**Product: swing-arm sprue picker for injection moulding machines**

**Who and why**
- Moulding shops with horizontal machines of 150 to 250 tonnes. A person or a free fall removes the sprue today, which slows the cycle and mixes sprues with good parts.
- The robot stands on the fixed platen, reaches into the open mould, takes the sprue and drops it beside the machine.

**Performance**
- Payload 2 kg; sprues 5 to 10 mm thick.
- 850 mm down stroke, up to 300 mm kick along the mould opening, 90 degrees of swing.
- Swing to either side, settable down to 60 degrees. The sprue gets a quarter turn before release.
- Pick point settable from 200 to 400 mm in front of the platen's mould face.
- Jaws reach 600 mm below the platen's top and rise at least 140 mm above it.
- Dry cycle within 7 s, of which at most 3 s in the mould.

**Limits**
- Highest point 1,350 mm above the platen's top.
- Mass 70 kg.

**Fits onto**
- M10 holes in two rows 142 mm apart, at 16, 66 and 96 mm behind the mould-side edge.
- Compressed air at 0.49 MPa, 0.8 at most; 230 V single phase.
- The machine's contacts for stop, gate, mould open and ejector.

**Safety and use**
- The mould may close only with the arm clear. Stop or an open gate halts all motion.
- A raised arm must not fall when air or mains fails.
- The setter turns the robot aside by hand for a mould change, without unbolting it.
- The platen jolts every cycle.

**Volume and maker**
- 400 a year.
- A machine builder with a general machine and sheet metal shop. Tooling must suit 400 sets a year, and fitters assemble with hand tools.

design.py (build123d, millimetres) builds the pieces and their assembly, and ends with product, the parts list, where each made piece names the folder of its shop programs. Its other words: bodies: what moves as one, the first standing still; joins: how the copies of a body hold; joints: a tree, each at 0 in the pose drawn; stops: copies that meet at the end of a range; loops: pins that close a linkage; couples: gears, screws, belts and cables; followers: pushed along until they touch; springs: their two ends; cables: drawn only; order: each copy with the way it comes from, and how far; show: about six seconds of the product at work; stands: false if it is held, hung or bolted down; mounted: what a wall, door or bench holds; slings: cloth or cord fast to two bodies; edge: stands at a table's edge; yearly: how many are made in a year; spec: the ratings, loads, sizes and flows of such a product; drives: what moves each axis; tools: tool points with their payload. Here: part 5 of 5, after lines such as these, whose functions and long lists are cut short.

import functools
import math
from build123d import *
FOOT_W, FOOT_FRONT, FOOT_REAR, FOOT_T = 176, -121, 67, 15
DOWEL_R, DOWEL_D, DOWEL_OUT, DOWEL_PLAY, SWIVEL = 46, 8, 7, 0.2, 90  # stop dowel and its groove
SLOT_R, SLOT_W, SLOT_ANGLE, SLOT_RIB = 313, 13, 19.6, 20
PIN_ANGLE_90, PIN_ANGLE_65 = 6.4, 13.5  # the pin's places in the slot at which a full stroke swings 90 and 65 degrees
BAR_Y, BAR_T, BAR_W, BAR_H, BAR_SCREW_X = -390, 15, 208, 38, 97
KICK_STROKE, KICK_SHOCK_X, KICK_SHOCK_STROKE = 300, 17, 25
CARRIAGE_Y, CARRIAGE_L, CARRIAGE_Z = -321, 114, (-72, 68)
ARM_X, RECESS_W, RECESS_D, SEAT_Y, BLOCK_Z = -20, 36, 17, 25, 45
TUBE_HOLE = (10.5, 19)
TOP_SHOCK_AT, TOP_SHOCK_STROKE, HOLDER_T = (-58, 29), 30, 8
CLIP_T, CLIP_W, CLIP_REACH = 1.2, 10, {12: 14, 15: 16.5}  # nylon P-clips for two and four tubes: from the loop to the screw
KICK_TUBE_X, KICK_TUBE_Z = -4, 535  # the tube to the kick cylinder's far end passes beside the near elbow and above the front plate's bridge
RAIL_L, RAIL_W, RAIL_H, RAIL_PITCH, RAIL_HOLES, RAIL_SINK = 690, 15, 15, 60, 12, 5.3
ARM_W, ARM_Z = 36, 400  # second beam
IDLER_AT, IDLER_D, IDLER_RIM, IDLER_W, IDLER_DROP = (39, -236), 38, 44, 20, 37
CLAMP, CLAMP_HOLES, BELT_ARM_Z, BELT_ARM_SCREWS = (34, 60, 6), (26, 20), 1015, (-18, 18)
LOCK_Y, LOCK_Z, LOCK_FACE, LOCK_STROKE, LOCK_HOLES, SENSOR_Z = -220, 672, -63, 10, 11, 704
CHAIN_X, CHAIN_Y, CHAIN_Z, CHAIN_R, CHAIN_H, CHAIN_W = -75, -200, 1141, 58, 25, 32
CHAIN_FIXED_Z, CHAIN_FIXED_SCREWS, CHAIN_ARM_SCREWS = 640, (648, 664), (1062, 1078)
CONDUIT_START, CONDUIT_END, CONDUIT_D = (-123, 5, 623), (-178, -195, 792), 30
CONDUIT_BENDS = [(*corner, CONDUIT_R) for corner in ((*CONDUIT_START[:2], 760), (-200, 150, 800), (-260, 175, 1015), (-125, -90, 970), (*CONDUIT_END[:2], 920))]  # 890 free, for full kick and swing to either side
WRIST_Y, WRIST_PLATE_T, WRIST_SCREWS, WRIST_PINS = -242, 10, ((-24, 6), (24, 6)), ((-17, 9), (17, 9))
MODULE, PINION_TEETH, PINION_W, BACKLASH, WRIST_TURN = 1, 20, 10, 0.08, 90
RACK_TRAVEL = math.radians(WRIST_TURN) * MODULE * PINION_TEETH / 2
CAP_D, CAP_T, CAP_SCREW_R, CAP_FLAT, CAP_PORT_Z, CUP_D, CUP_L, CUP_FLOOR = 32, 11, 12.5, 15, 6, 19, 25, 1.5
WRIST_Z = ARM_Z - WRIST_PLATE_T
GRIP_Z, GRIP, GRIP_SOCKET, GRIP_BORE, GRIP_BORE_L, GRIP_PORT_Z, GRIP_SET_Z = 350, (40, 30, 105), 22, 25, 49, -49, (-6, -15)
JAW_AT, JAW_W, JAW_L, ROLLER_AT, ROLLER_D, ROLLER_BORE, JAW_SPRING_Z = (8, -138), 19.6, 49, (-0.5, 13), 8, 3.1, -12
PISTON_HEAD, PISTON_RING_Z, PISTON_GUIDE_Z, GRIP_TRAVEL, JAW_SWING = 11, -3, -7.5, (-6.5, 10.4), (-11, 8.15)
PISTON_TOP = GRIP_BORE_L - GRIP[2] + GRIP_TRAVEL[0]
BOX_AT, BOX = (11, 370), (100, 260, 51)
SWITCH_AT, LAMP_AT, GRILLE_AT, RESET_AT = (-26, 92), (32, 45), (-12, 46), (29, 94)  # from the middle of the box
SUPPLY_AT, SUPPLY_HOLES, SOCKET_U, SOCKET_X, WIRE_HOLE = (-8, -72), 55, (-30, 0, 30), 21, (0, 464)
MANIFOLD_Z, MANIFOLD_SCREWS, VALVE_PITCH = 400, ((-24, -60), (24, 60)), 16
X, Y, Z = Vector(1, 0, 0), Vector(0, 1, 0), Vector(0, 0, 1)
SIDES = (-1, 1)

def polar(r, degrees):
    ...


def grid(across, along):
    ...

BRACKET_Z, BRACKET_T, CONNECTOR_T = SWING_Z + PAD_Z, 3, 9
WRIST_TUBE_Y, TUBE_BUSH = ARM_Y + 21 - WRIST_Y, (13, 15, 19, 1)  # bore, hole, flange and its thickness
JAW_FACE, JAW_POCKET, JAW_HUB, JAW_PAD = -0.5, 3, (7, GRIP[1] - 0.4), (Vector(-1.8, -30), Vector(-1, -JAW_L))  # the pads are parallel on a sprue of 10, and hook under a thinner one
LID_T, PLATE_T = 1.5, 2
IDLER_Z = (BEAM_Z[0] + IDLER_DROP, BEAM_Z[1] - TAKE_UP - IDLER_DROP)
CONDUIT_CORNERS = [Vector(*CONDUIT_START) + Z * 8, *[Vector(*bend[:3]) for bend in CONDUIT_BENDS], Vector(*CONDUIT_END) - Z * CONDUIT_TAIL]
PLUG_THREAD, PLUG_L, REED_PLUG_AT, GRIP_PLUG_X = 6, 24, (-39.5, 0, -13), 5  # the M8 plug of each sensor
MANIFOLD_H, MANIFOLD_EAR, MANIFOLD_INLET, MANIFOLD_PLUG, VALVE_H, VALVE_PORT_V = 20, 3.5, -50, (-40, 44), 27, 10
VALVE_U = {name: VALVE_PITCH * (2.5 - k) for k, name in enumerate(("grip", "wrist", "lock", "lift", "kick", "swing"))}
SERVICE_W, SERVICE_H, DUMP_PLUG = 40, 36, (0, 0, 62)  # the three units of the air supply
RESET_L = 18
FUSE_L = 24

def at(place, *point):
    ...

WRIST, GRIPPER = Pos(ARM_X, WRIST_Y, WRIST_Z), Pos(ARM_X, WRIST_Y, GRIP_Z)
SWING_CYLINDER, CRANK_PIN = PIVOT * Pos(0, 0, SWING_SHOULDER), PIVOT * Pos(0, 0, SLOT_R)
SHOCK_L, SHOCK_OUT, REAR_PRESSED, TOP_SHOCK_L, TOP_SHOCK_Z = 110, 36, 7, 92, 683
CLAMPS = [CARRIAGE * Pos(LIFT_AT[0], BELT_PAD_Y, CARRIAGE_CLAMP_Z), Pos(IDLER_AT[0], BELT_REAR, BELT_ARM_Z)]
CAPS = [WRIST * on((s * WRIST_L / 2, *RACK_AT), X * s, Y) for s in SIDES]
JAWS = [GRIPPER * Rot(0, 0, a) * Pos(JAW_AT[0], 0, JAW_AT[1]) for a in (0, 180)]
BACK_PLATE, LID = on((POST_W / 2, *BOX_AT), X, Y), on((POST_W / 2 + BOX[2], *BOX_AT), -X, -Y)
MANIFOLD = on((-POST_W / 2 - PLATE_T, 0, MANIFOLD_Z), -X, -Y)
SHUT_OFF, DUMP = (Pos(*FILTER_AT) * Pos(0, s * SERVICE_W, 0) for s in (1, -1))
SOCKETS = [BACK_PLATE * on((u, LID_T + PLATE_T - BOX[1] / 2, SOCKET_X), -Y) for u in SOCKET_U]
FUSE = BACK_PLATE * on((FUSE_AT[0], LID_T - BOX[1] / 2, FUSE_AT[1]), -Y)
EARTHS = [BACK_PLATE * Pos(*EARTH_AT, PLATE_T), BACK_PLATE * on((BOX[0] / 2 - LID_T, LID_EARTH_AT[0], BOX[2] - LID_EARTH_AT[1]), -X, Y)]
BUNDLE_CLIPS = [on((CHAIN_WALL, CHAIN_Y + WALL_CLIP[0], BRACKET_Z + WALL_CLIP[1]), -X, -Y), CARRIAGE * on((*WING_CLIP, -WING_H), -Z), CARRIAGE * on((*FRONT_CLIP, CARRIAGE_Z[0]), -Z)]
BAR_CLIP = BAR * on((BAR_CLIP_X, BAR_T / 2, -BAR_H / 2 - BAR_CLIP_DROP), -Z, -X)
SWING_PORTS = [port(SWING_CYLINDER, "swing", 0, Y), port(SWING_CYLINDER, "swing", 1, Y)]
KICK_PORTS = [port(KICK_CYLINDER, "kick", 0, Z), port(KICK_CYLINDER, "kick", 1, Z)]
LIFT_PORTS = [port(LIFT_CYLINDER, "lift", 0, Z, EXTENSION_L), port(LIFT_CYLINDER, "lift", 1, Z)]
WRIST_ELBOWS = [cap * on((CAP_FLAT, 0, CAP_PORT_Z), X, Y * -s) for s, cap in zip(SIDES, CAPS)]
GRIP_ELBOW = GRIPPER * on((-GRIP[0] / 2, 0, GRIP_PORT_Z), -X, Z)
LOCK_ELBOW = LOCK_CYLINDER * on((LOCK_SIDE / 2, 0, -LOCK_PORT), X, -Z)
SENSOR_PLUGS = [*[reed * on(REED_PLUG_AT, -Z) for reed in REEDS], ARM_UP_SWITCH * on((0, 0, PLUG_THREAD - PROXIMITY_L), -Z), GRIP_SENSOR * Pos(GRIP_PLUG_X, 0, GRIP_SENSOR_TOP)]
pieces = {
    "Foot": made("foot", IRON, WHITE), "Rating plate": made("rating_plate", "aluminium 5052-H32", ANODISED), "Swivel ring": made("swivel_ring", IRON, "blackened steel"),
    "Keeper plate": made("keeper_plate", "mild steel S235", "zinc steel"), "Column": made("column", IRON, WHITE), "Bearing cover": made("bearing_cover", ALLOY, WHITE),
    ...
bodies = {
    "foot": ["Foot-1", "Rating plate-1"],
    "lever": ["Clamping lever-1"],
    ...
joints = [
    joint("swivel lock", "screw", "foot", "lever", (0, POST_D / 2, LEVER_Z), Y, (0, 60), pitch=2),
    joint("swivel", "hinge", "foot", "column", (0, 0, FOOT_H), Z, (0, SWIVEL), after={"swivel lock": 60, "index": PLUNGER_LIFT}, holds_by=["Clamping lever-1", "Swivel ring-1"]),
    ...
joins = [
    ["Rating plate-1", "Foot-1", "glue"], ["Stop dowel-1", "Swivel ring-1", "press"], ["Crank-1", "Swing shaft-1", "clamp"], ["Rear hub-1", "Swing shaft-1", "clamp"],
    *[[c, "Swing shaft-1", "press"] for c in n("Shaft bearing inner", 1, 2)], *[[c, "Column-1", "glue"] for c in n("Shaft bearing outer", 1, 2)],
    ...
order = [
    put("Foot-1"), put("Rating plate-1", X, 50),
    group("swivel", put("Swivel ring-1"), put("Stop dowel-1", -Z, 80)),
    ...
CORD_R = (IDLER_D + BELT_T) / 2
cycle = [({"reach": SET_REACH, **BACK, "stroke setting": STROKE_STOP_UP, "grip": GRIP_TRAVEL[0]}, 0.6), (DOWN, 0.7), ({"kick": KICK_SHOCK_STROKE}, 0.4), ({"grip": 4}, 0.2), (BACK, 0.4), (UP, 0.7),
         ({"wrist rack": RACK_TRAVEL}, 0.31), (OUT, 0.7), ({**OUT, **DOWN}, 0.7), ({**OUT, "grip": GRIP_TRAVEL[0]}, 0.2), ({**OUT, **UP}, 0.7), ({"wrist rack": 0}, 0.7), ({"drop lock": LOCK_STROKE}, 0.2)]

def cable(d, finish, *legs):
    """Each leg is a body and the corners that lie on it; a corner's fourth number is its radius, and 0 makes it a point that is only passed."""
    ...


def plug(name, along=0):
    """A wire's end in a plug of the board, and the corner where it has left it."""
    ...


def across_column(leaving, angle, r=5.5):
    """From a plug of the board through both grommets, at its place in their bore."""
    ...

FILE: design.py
def switch_lead(k):
    return across_column(plug("switches", 5 * k - 12.5), 36 * k - 54)


def valve_port(name, upper):
    """Out of a valve and up the inside of the hood."""
    x, y, z = at(MANIFOLD, VALVE_U[name], VALVE_PORT_V * upper, MANIFOLD_H + VALVE_H + 3)
    return [(x, y, z), (-135 + 5 * upper, y, z), (-135 + 5 * upper, y, MANIFOLD_Z + 110, 40)]


def alongside(line, lane):
    """The corners of a run that keeps its lane in a bundle; line is the bundle's start, its bends with their radii, and its end."""
    side, points, corners = Vector(*lane), [Vector(*c[:3]) for c in line], []
    ways = [(q - p).normalized() for p, q in zip(points, points[1:])]
    for p, a, b, bend in zip(points[1:], ways, ways[1:], line[1:]):
        inward, angle = side.dot((b - a * a.dot(b)).normalized()), a.get_angle(b)
        corners.append((*(p + side - a * (inward * math.tan(math.radians(angle / 2)))), bend[3] - inward))
        side = side.rotate(Axis((0, 0, 0), a.cross(b)), angle)
    return [*corners, tuple(points[-1] + side)]


def conduit(lane):
    """The legs through the conduit, at lane from its middle."""
    start = CONDUIT_CORNERS[0] + Vector(*lane)
    return [("column", (*(start - Z * 48), 40), (*(start + Z * 12), 0)), ("carriage", *alongside([CONDUIT_START, *CONDUIT_BENDS, tuple(CONDUIT_CORNERS[-1] - Z * 19)], lane))]


def down_the_arm(k):
    """Behind the chain, up into it, over its bow, down the second beam and out through the wrist plate."""
    (a, b), bottom = grid(4.4, 4.4)[k], BRACKET_Z + 8 + 1.5 * k
    r, y = CHAIN_R - 1 - a, CHAIN_Y - 5 + b
    return [("carriage", (-158, -172 + b, 708), (CHAIN_X - r, -168 + b, 684), (CHAIN_X - r, -168 + b, bottom), (CHAIN_X - r, y, bottom), (CHAIN_X - r, y, CHAIN_FIXED_Z + 20, 0)), ("first stage", (CHAIN_X - r, y, CHAIN_Z + r, r), (CHAIN_X + r, y, CHAIN_Z + r, r)),
            ("second stage", (CHAIN_X + r, y, ARM_Z + RAIL_L - 5, 0), (ARM_X - a, y, ARM_Z + 200, 200), (ARM_X - a, WRIST_Y + WRIST_TUBE_Y + b, ARM_Z + 100, 200), (ARM_X - a, WRIST_Y + WRIST_TUBE_Y + b, WRIST_Z - 2, 0))]


def clip_loop(place, d=15):
    return Vector(at(place, -CLIP_REACH[d], 0, d / 2 + CLIP_T))


def under_frame(lane):
    """Down outside the left side member and forward under the carriage, through its three clips."""
    wall, wing, front = map(clip_loop, BUNDLE_CLIPS)
    line = [tuple(wall + Z * 50), (wall.X, wall.Y, wing.Z, 24), (wing.X, wall.Y, wing.Z, 24), (*(wing - Y * 20), 24), (*(front + Y * 20), 24), tuple(front - Y * 6)]
    *bends, end = alongside(line, lane)
    return "carriage", tuple(wall + Z * 50 + Vector(*lane)), *bends, (*end, 0)


def rolling_loop(lane):
    """From the carriage's front clip, by a bow that rolls with the kick, to the crossbar's clip, and round toward the kick cylinder."""
    low, high, bow = clip_loop(BUNDLE_CLIPS[2]) + Z * lane, clip_loop(BAR_CLIP, 12) - Z * lane, BAR_Y - 170 + lane
    r = math.hypot(high.X - low.X, high.Z - low.Z) / 2
    return "crossbar", (low.X, bow, low.Z, r), (high.X, bow, high.Z, r), (high.X, BAR_Y + 38, high.Z)


def fitting(place, high, mouth, lead):
    """The last corner before an elbow, and the tube's end in it."""
    return at(place, mouth + lead, 0, high), at(place, mouth - 10, 0, high)


BIG_LANES, SMALL_LANES, PIPE, LEAD_WIRE = grid(6.2, 6.2), [polar(10, 60 * k) for k in range(6)], "white plastic", "black rubber"
SOCKET_ENDS = [at(place, 0, 0, -8.5) for place in SOCKETS]
SUPPLY_ENDS = [at(BACK_PLATE, SUPPLY_AT[0] + 31.5, SUPPLY_AT[1] + 7.62 * k, PLATE_T + 16) for k in range(-2, 3)]  # L, N, earth, 0 V, 24 V
SWITCH_ENDS = [at(BACK_PLATE, SWITCH_AT[0] + u, SWITCH_AT[1] + v, BOX[2] - 22) for u, v in grid(11, 10)]
LAMP_END, RESET_END, EARTH_END = at(BACK_PLATE, *LAMP_AT, BOX[2] - 22), at(BACK_PLATE, *RESET_AT, BOX[2] - RESET_L), at(EARTHS[0], 4, 0, 1.5)
MANIFOLD_END, AIR_IN, DUMP_END = at(MANIFOLD, *MANIFOLD_PLUG, MANIFOLD_H / 2), at(MANIFOLD, 0, MANIFOLD_INLET + 14, MANIFOLD_H / 2), at(DUMP, *DUMP_PLUG)
LEAD_ENDS = [(at(place, 0, 0, PLUG_L + 13), at(place, 0, 0, PLUG_L)) for place in SENSOR_PLUGS]

# Mains, 230 V 0.3 A: inlet in the box's floor, 2 A fuse in the live core, two-pole switch, power supply; earth to a stud of its own on the back plate, and on to the supply and to a bare stud in the lid.
# 24 V 1.1 A from the supply to the board, fused at 1.25 A; 5 V 60 mA from the board's regulator for its controller. No two plugs of the board have the same number of poles.
# Stop: the button on the pendant (middle socket) and the moulding machine's stop contact (rear socket) hold relay K1 in series. K1 latches, and comes back only by the reset button in the lid.
# The button's second contact goes straight to the machine. K1 and the machine's gate contact feed all coils, so stop, open gate or lost mains drops them, whatever the controller does:
# the five 5/3 valves shut and each cylinder stays where it is, with the sprue held; the dump valve cuts and vents the supply; the lock pin comes out.
# Coils, 24 V 42 mA each, each from its own transistor by the valve plug: two each for grip, wrist, lift, kick and swing, and one for the lock. Dump valve 63 mA and pressure switch by the air plug; lamp 20 mA and reset button by the lid plug.
# Inputs by the switch plug, each lead with an M8 plug at its sensor: swing in and swing out (reed switches), arm up, and the grip sensor, which is on only with a sprue between the jaws.
# The machine sends mould open, gate shut and ejector forward. K2 (area free) is worked by the arm-up or swing-out switch itself; the close permit runs through it and K3, and both are read back. K4 permits the ejector.
# Air, 0.49 MPa: lockable shut-off valve, filter regulator with gauge, soft-start and dump valve, manifold, a pair of tubes to each cylinder, and one each to gripper and lock.
# The arm-up switch is on with the arm on the pin too, so the controller draws the pin only after the lift-up coil has been on for 2 s with the pressure switch made.
# For service the hood comes off with all tubes in place, and the button on each valve vents both sides of its cylinder without moving it; the pin holds the raised arm, and the end lock the swing.
cables = [
    cable(2.2, "brown plastic", ("column", at(SOCKETS[0], 4, 0, -8.5), at(SOCKETS[0], 4, 0, -17), at(FUSE, 0, -5, -19))),
    cable(2.2, "brown plastic", ("column", at(FUSE, 0, 0, -FUSE_L), at(FUSE, 0, 0, -FUSE_L - 12), (92, -33, 300), (92, -33, 425), (*SWITCH_ENDS[0][:2], 440), SWITCH_ENDS[0])),
    cable(2.2, "blue plastic", ("column", at(SOCKETS[0], 0, 4, -8.5), at(SOCKETS[0], 0, 4, -17), (92, -19, 268), (92, -30, 310), (92, -30, 425), (*SWITCH_ENDS[2][:2], 440), SWITCH_ENDS[2])),
    *[cable(2.2, colour, ("column", start, (*start[:2], 484 + 3 * k), (86 + 3 * k, 22, 484 + 3 * k), (86 + 3 * k, 22, end[2]), (86 + 3 * k, *end[1:], 6), end))
      for k, (colour, start, end) in enumerate(zip(("brown plastic", "blue plastic"), SWITCH_ENDS[1::2], SUPPLY_ENDS))],
    cable(2.2, "green plastic", ("column", SOCKET_ENDS[0], (*SOCKET_ENDS[0][:2], 266), (62, -4, 266), (EARTH_END[0], -4, EARTH_END[2], 4), EARTH_END)),
    cable(2.2, "green plastic", ("column", EARTH_END, (EARTH_END[0] + 5, 50, 262), (84, 50, SUPPLY_ENDS[2][2]), (84, *SUPPLY_ENDS[2][1:], 7), SUPPLY_ENDS[2])),
    cable(2.2, "green plastic", ("column", EARTH_END, (EARTH_END[0], 25, 263), (75, 35, 267), at(EARTHS[1], 20, 0, 1.5), at(EARTHS[1], 4, 0, 1.5))),
    *[cable(1.8, colour, ("column", start, (start[0] + 22, *start[1:]), *plug("supply", 1.25 * s)[::-1])) for colour, s, start in zip(("black plastic", "red plastic"), SIDES, SUPPLY_ENDS[3:])],
    *[cable(d, LEAD_WIRE, ("column", *plug(name), (plug(name)[1][0], end[1], 272), (*end[:2], 266, 6), end)) for name, d, end in (("pendant", 3, SOCKET_ENDS[1]), ("machine", 4, SOCKET_ENDS[2]))],
    cable(2.5, LEAD_WIRE, ("column", plug("lid", -1.3)[0], (74, *plug("lid", -1.3)[0][1:], 7), (68, *LAMP_END[1:], 6), LAMP_END)),
    cable(2.5, LEAD_WIRE, ("column", plug("lid", 1.3)[0], (74, *plug("lid", 1.3)[0][1:]), (72, 56, 420), (70, *RESET_END[1:]), RESET_END)),
    cable(5, LEAD_WIRE, ("column", *across_column(plug("valves"), 130, 3.5), (-75, -2, 467), (-75, -2, 505), (*MANIFOLD_END[:2], 505), MANIFOLD_END)),
    cable(3, LEAD_WIRE, ("column", *across_column([plug("air")[0], (73, *plug("air")[0][1:]), (66, plug("air")[0][1], 459)], 240)[:5], (-20, -3, 459), (-20, DUMP_END[1], 322), (*DUMP_END[:2], 322), DUMP_END)),
    *[cable(3, LEAD_WIRE, ("column", *switch_lead(k)[:4], (-20, 10 + 4 * k, WIRE_HOLE[1]), (-20, 10 + 4 * k, 314), (-66, 10 + 4 * k, 314), (-66, 135, 290 - 90 * k, 30)),
            ("swing barrel", at(SENSOR_PLUGS[k], 0, -28, PLUG_L + 16), *LEAD_ENDS[k])) for k in range(2)],
    cable(3, LEAD_WIRE, ("column", *switch_lead(2), (-100, 4, 480)), *conduit(SMALL_LANES[0]), ("carriage", (-150, -160, 715), (LEAD_ENDS[2][0][0], -160, SENSOR_Z), *LEAD_ENDS[2])),
    cable(3, LEAD_WIRE, ("column", *switch_lead(3), (-100, 8, 484)), *conduit(SMALL_LANES[1]), *down_the_arm(0), ("second stage", (ARM_X + 2.2, -213, 312)),
          ("gripper", at(GRIPPER, 26, 28, -42), at(GRIPPER, 26, 22, -19), *LEAD_ENDS[3])),
    cable(8, PIPE, ("column", at(DUMP, 0, -24, 0), at(DUMP, 0, -64, 0), at(DUMP, 0, -64, 55), (*AIR_IN[:2], 312), AIR_IN)),
    cable(4, LEAD_WIRE, ("column", *valve_port("lock", 1)), *conduit(SMALL_LANES[2]), ("carriage", (-150, -156, 690), (-108, -156, LOCK_Z), *fitting(LOCK_ELBOW, 10, 17, 16))),
    cable(4, LEAD_WIRE, ("column", *valve_port("grip", 1)), *conduit(SMALL_LANES[3]), *down_the_arm(3), ("second stage", (ARM_X - 2.2, -209, 342)), ("gripper", at(GRIPPER, -29, 22, -12), *fitting(GRIP_ELBOW, 10, 17, 18))),
    *[cable(4, LEAD_WIRE, ("column", *valve_port("wrist", s)), *conduit(SMALL_LANES[4 + k]), *down_the_arm(2 - k), ("second stage", (ARM_X + 2.2 * s, -211 + 2.2 * s, 336), *fitting(WRIST_ELBOWS[k], 10, 17, 18))) for k, s in enumerate(SIDES)],
    cable(6, PIPE, ("column", *valve_port("lift", -1)), *conduit(BIG_LANES[0]), under_frame(BIG_LANES[1]), ("carriage", (-71, -340, 481), *fitting(LIFT_PORTS[0], 12, 25, 39))),
    cable(6, PIPE, ("column", *valve_port("lift", 1)), *conduit(BIG_LANES[1]), under_frame(BIG_LANES[3]),
          ("carriage", (-71, -346, 487), (TUBE_HOLE[0], -346, 484), (TUBE_HOLE[0], CARRIAGE_Y + TUBE_HOLE[1], 470), (TUBE_HOLE[0], CARRIAGE_Y + TUBE_HOLE[1], 900, 60), *fitting(LIFT_PORTS[1], 12, 25, 25))),
    cable(6, PIPE, ("column", *valve_port("kick", -1)), *conduit(BIG_LANES[2]), under_frame(BIG_LANES[0]), rolling_loop(-3), ("crossbar", *fitting(KICK_PORTS[0], 12, 17, 32))),
    cable(6, PIPE, ("column", *valve_port("kick", 1)), *conduit(BIG_LANES[3]), under_frame(BIG_LANES[2]), rolling_loop(3),
          ("crossbar", (KICK_TUBE_X, BAR_Y + 38, KICK_TUBE_Z), (KICK_TUBE_X, BAR_Y - 30, KICK_TUBE_Z), *fitting(KICK_PORTS[1], 12, 17, 250))),
    *[cable(6, PIPE, ("column", start, (-139 + 8 * k, *start[1:]), (-139 + 8 * k, start[1], 376 - 13 * k), (-85, start[1], 322 - 8 * k), (-80, 150, 280 - 20 * k, 30)),
            ("swing barrel", *fitting(SWING_PORTS[k], 12, 25, 35))) for k, start in enumerate(valve_port("swing", s)[0] for s in (1, -1))],
    # The steel cords of the belt, over each idler from clamp to clamp
    *[cable(1.2, "steel", ("carriage", (IDLER_AT[0], IDLER_AT[1] - CORD_R, CLAMPS[0].position.Z)), ("first stage", *[(IDLER_AT[0], IDLER_AT[1] + k * CORD_R, z + s * CORD_R, CORD_R) for k in SIDES]),
            ("second stage", (IDLER_AT[0], IDLER_AT[1] + CORD_R, BELT_ARM_Z))) for s, z in zip(SIDES, IDLER_Z)],
]

product = {
    "name": "Swing-arm sprue picker, telescopic, 850 mm",
    "yearly": 400,
    "pieces": pieces,
    "bodies": bodies,
    "joins": joins,
    "joints": joints,
    "stops": [{"joint": "swivel", "at": a, "between": ["Stop dowel-1", "Foot-1"]} for a in (0, SWIVEL)] + [{"joint": "swing setting", "at": a, "between": ["Crank pin-1", "Crank-1"]} for a in (0, 2 * SLOT_ANGLE)]
    + [{"joint": name, "at": a, "between": [f"{piece} plunger-{k}", f"{piece}-{k}"]} for name, a, piece, k in
       (("front absorber", KICK_SHOCK_STROKE, "Kick absorber", 1), ("rear absorber", KICK_SHOCK_STROKE - REAR_PRESSED, "Kick absorber", 2), ("lift absorber", TOP_SHOCK_STROKE, "Lift absorber", 1), ("up absorber", 0, "Up absorber", 1))],
    "loops": [{"between": ["swing rod", "crank pin"], "at": list(CRANK_PIN.position), "axis": list(Y)}],
    "couples": [{"follows": "bottom idler", "drive": "top idler", "between": ["Idler-2", "Idler-1"], "belt": "Belt-1"},
                {"follows": "telescope", "drive": "lift", "ratio": 1, "cable": True},
                {"follows": "wrist", "drive": "wrist rack", "ratio": WRIST_TURN / RACK_TRAVEL, "between": ["Wrist pinion-1", "Rack piston-1"]}],
    "followers": [{"joint": "front absorber", "between": ["Kick absorber plunger-1", "Carriage-1"], "toward": -1}, {"joint": "rear absorber", "between": ["Kick absorber plunger-2", "Rear stop-1"], "toward": -1},
                  {"joint": "lift absorber", "between": ["Lift absorber plunger-1", "Stroke stop-1"], "toward": -1}, {"joint": "up absorber", "between": ["Up absorber plunger-1", "Rod plate-1"], "toward": 1},
                  {"joint": "right jaw", "between": ["Roller-1", "Gripper piston-1"], "toward": -1}, {"joint": "left jaw", "between": ["Roller-2", "Gripper piston-1"], "toward": -1}],
    "springs": [{"copy": "Piston spring-1", "from": ["gripper", at(GRIPPER, 0, 0, -GRIP[2])], "to": ["wedge", at(GRIPPER, 0, 0, PISTON_TOP - PISTON_HEAD)]},
                {"copy": "Jaw spring-1", "from": ["left jaw", at(JAWS[1], JAW_FACE + JAW_POCKET, 0, JAW_SPRING_Z)], "to": ["right jaw", at(JAWS[0], JAW_FACE + JAW_POCKET, 0, JAW_SPRING_Z)]}],
    "slings": [["Cable chain-1", "carriage", "second stage"], ["Conduit-1", "column", "carriage"]],
    # At 0.49 MPa, and at the limit of 0.8. Kick and lift are rated on the rod side of the piston, grip and lock less their springs.
    "drives": [{"joint": "swing", "by": ["Swing cylinder-1", "Swing rod-1"], "rated": 110, "peak": 180, "speed": 110},
               {"joint": "kick", "by": ["Kick cylinder-1", "Kick rod-1"], "rated": 200, "peak": 330, "speed": 600},
               {"joint": "lift", "by": ["Lift cylinder-1", "Lift rod-1"], "rated": 338, "peak": 550, "speed": 700},
               {"joint": "wrist rack", "by": ["Wrist cap-2", "Rack piston-1"], "rated": 98, "peak": 160, "speed": 52},
               {"joint": "grip", "by": ["Gripper body-1", "Gripper piston-1"], "rated": 214, "peak": 367, "speed": 200},
               {"joint": "drop lock", "by": ["Lock cylinder-1", "Lock rod-1"], "rated": 100, "peak": 170, "speed": 200}],
    "tools": [{"on": "Gripper body-1", "at": at(GRIPPER, 0, 0, JAW_AT[1] - JAW_L + 10), "payload_kg": 2}],
    "cables": cables,
    "order": order,
    "show": [{"move": {"swing setting": SLOT_ANGLE - PIN_ANGLE_65, "swing": 0, **move}, "seconds": seconds} for move, seconds in cycle],
    "stands": False,
    "mounted": ["Foot-1"],
    "edge": [0, -1, -FOOT_FRONT],
    "spec": {"grams": 61000, "volts": 230, "watts": 25,
             "flows": [{"of": "air", "bar": 8, "bore": 2, "in": at(elbow, 15, 0, 10), "out": room} for elbow, room in
                       [(GRIP_ELBOW, at(GRIPPER, 0, 0, PISTON_TOP + 4)), *[(elbow, at(cap, 0, 0, CUP_FLOOR + 1)) for elbow, cap in zip(WRIST_ELBOWS, CAPS)]]]},
}
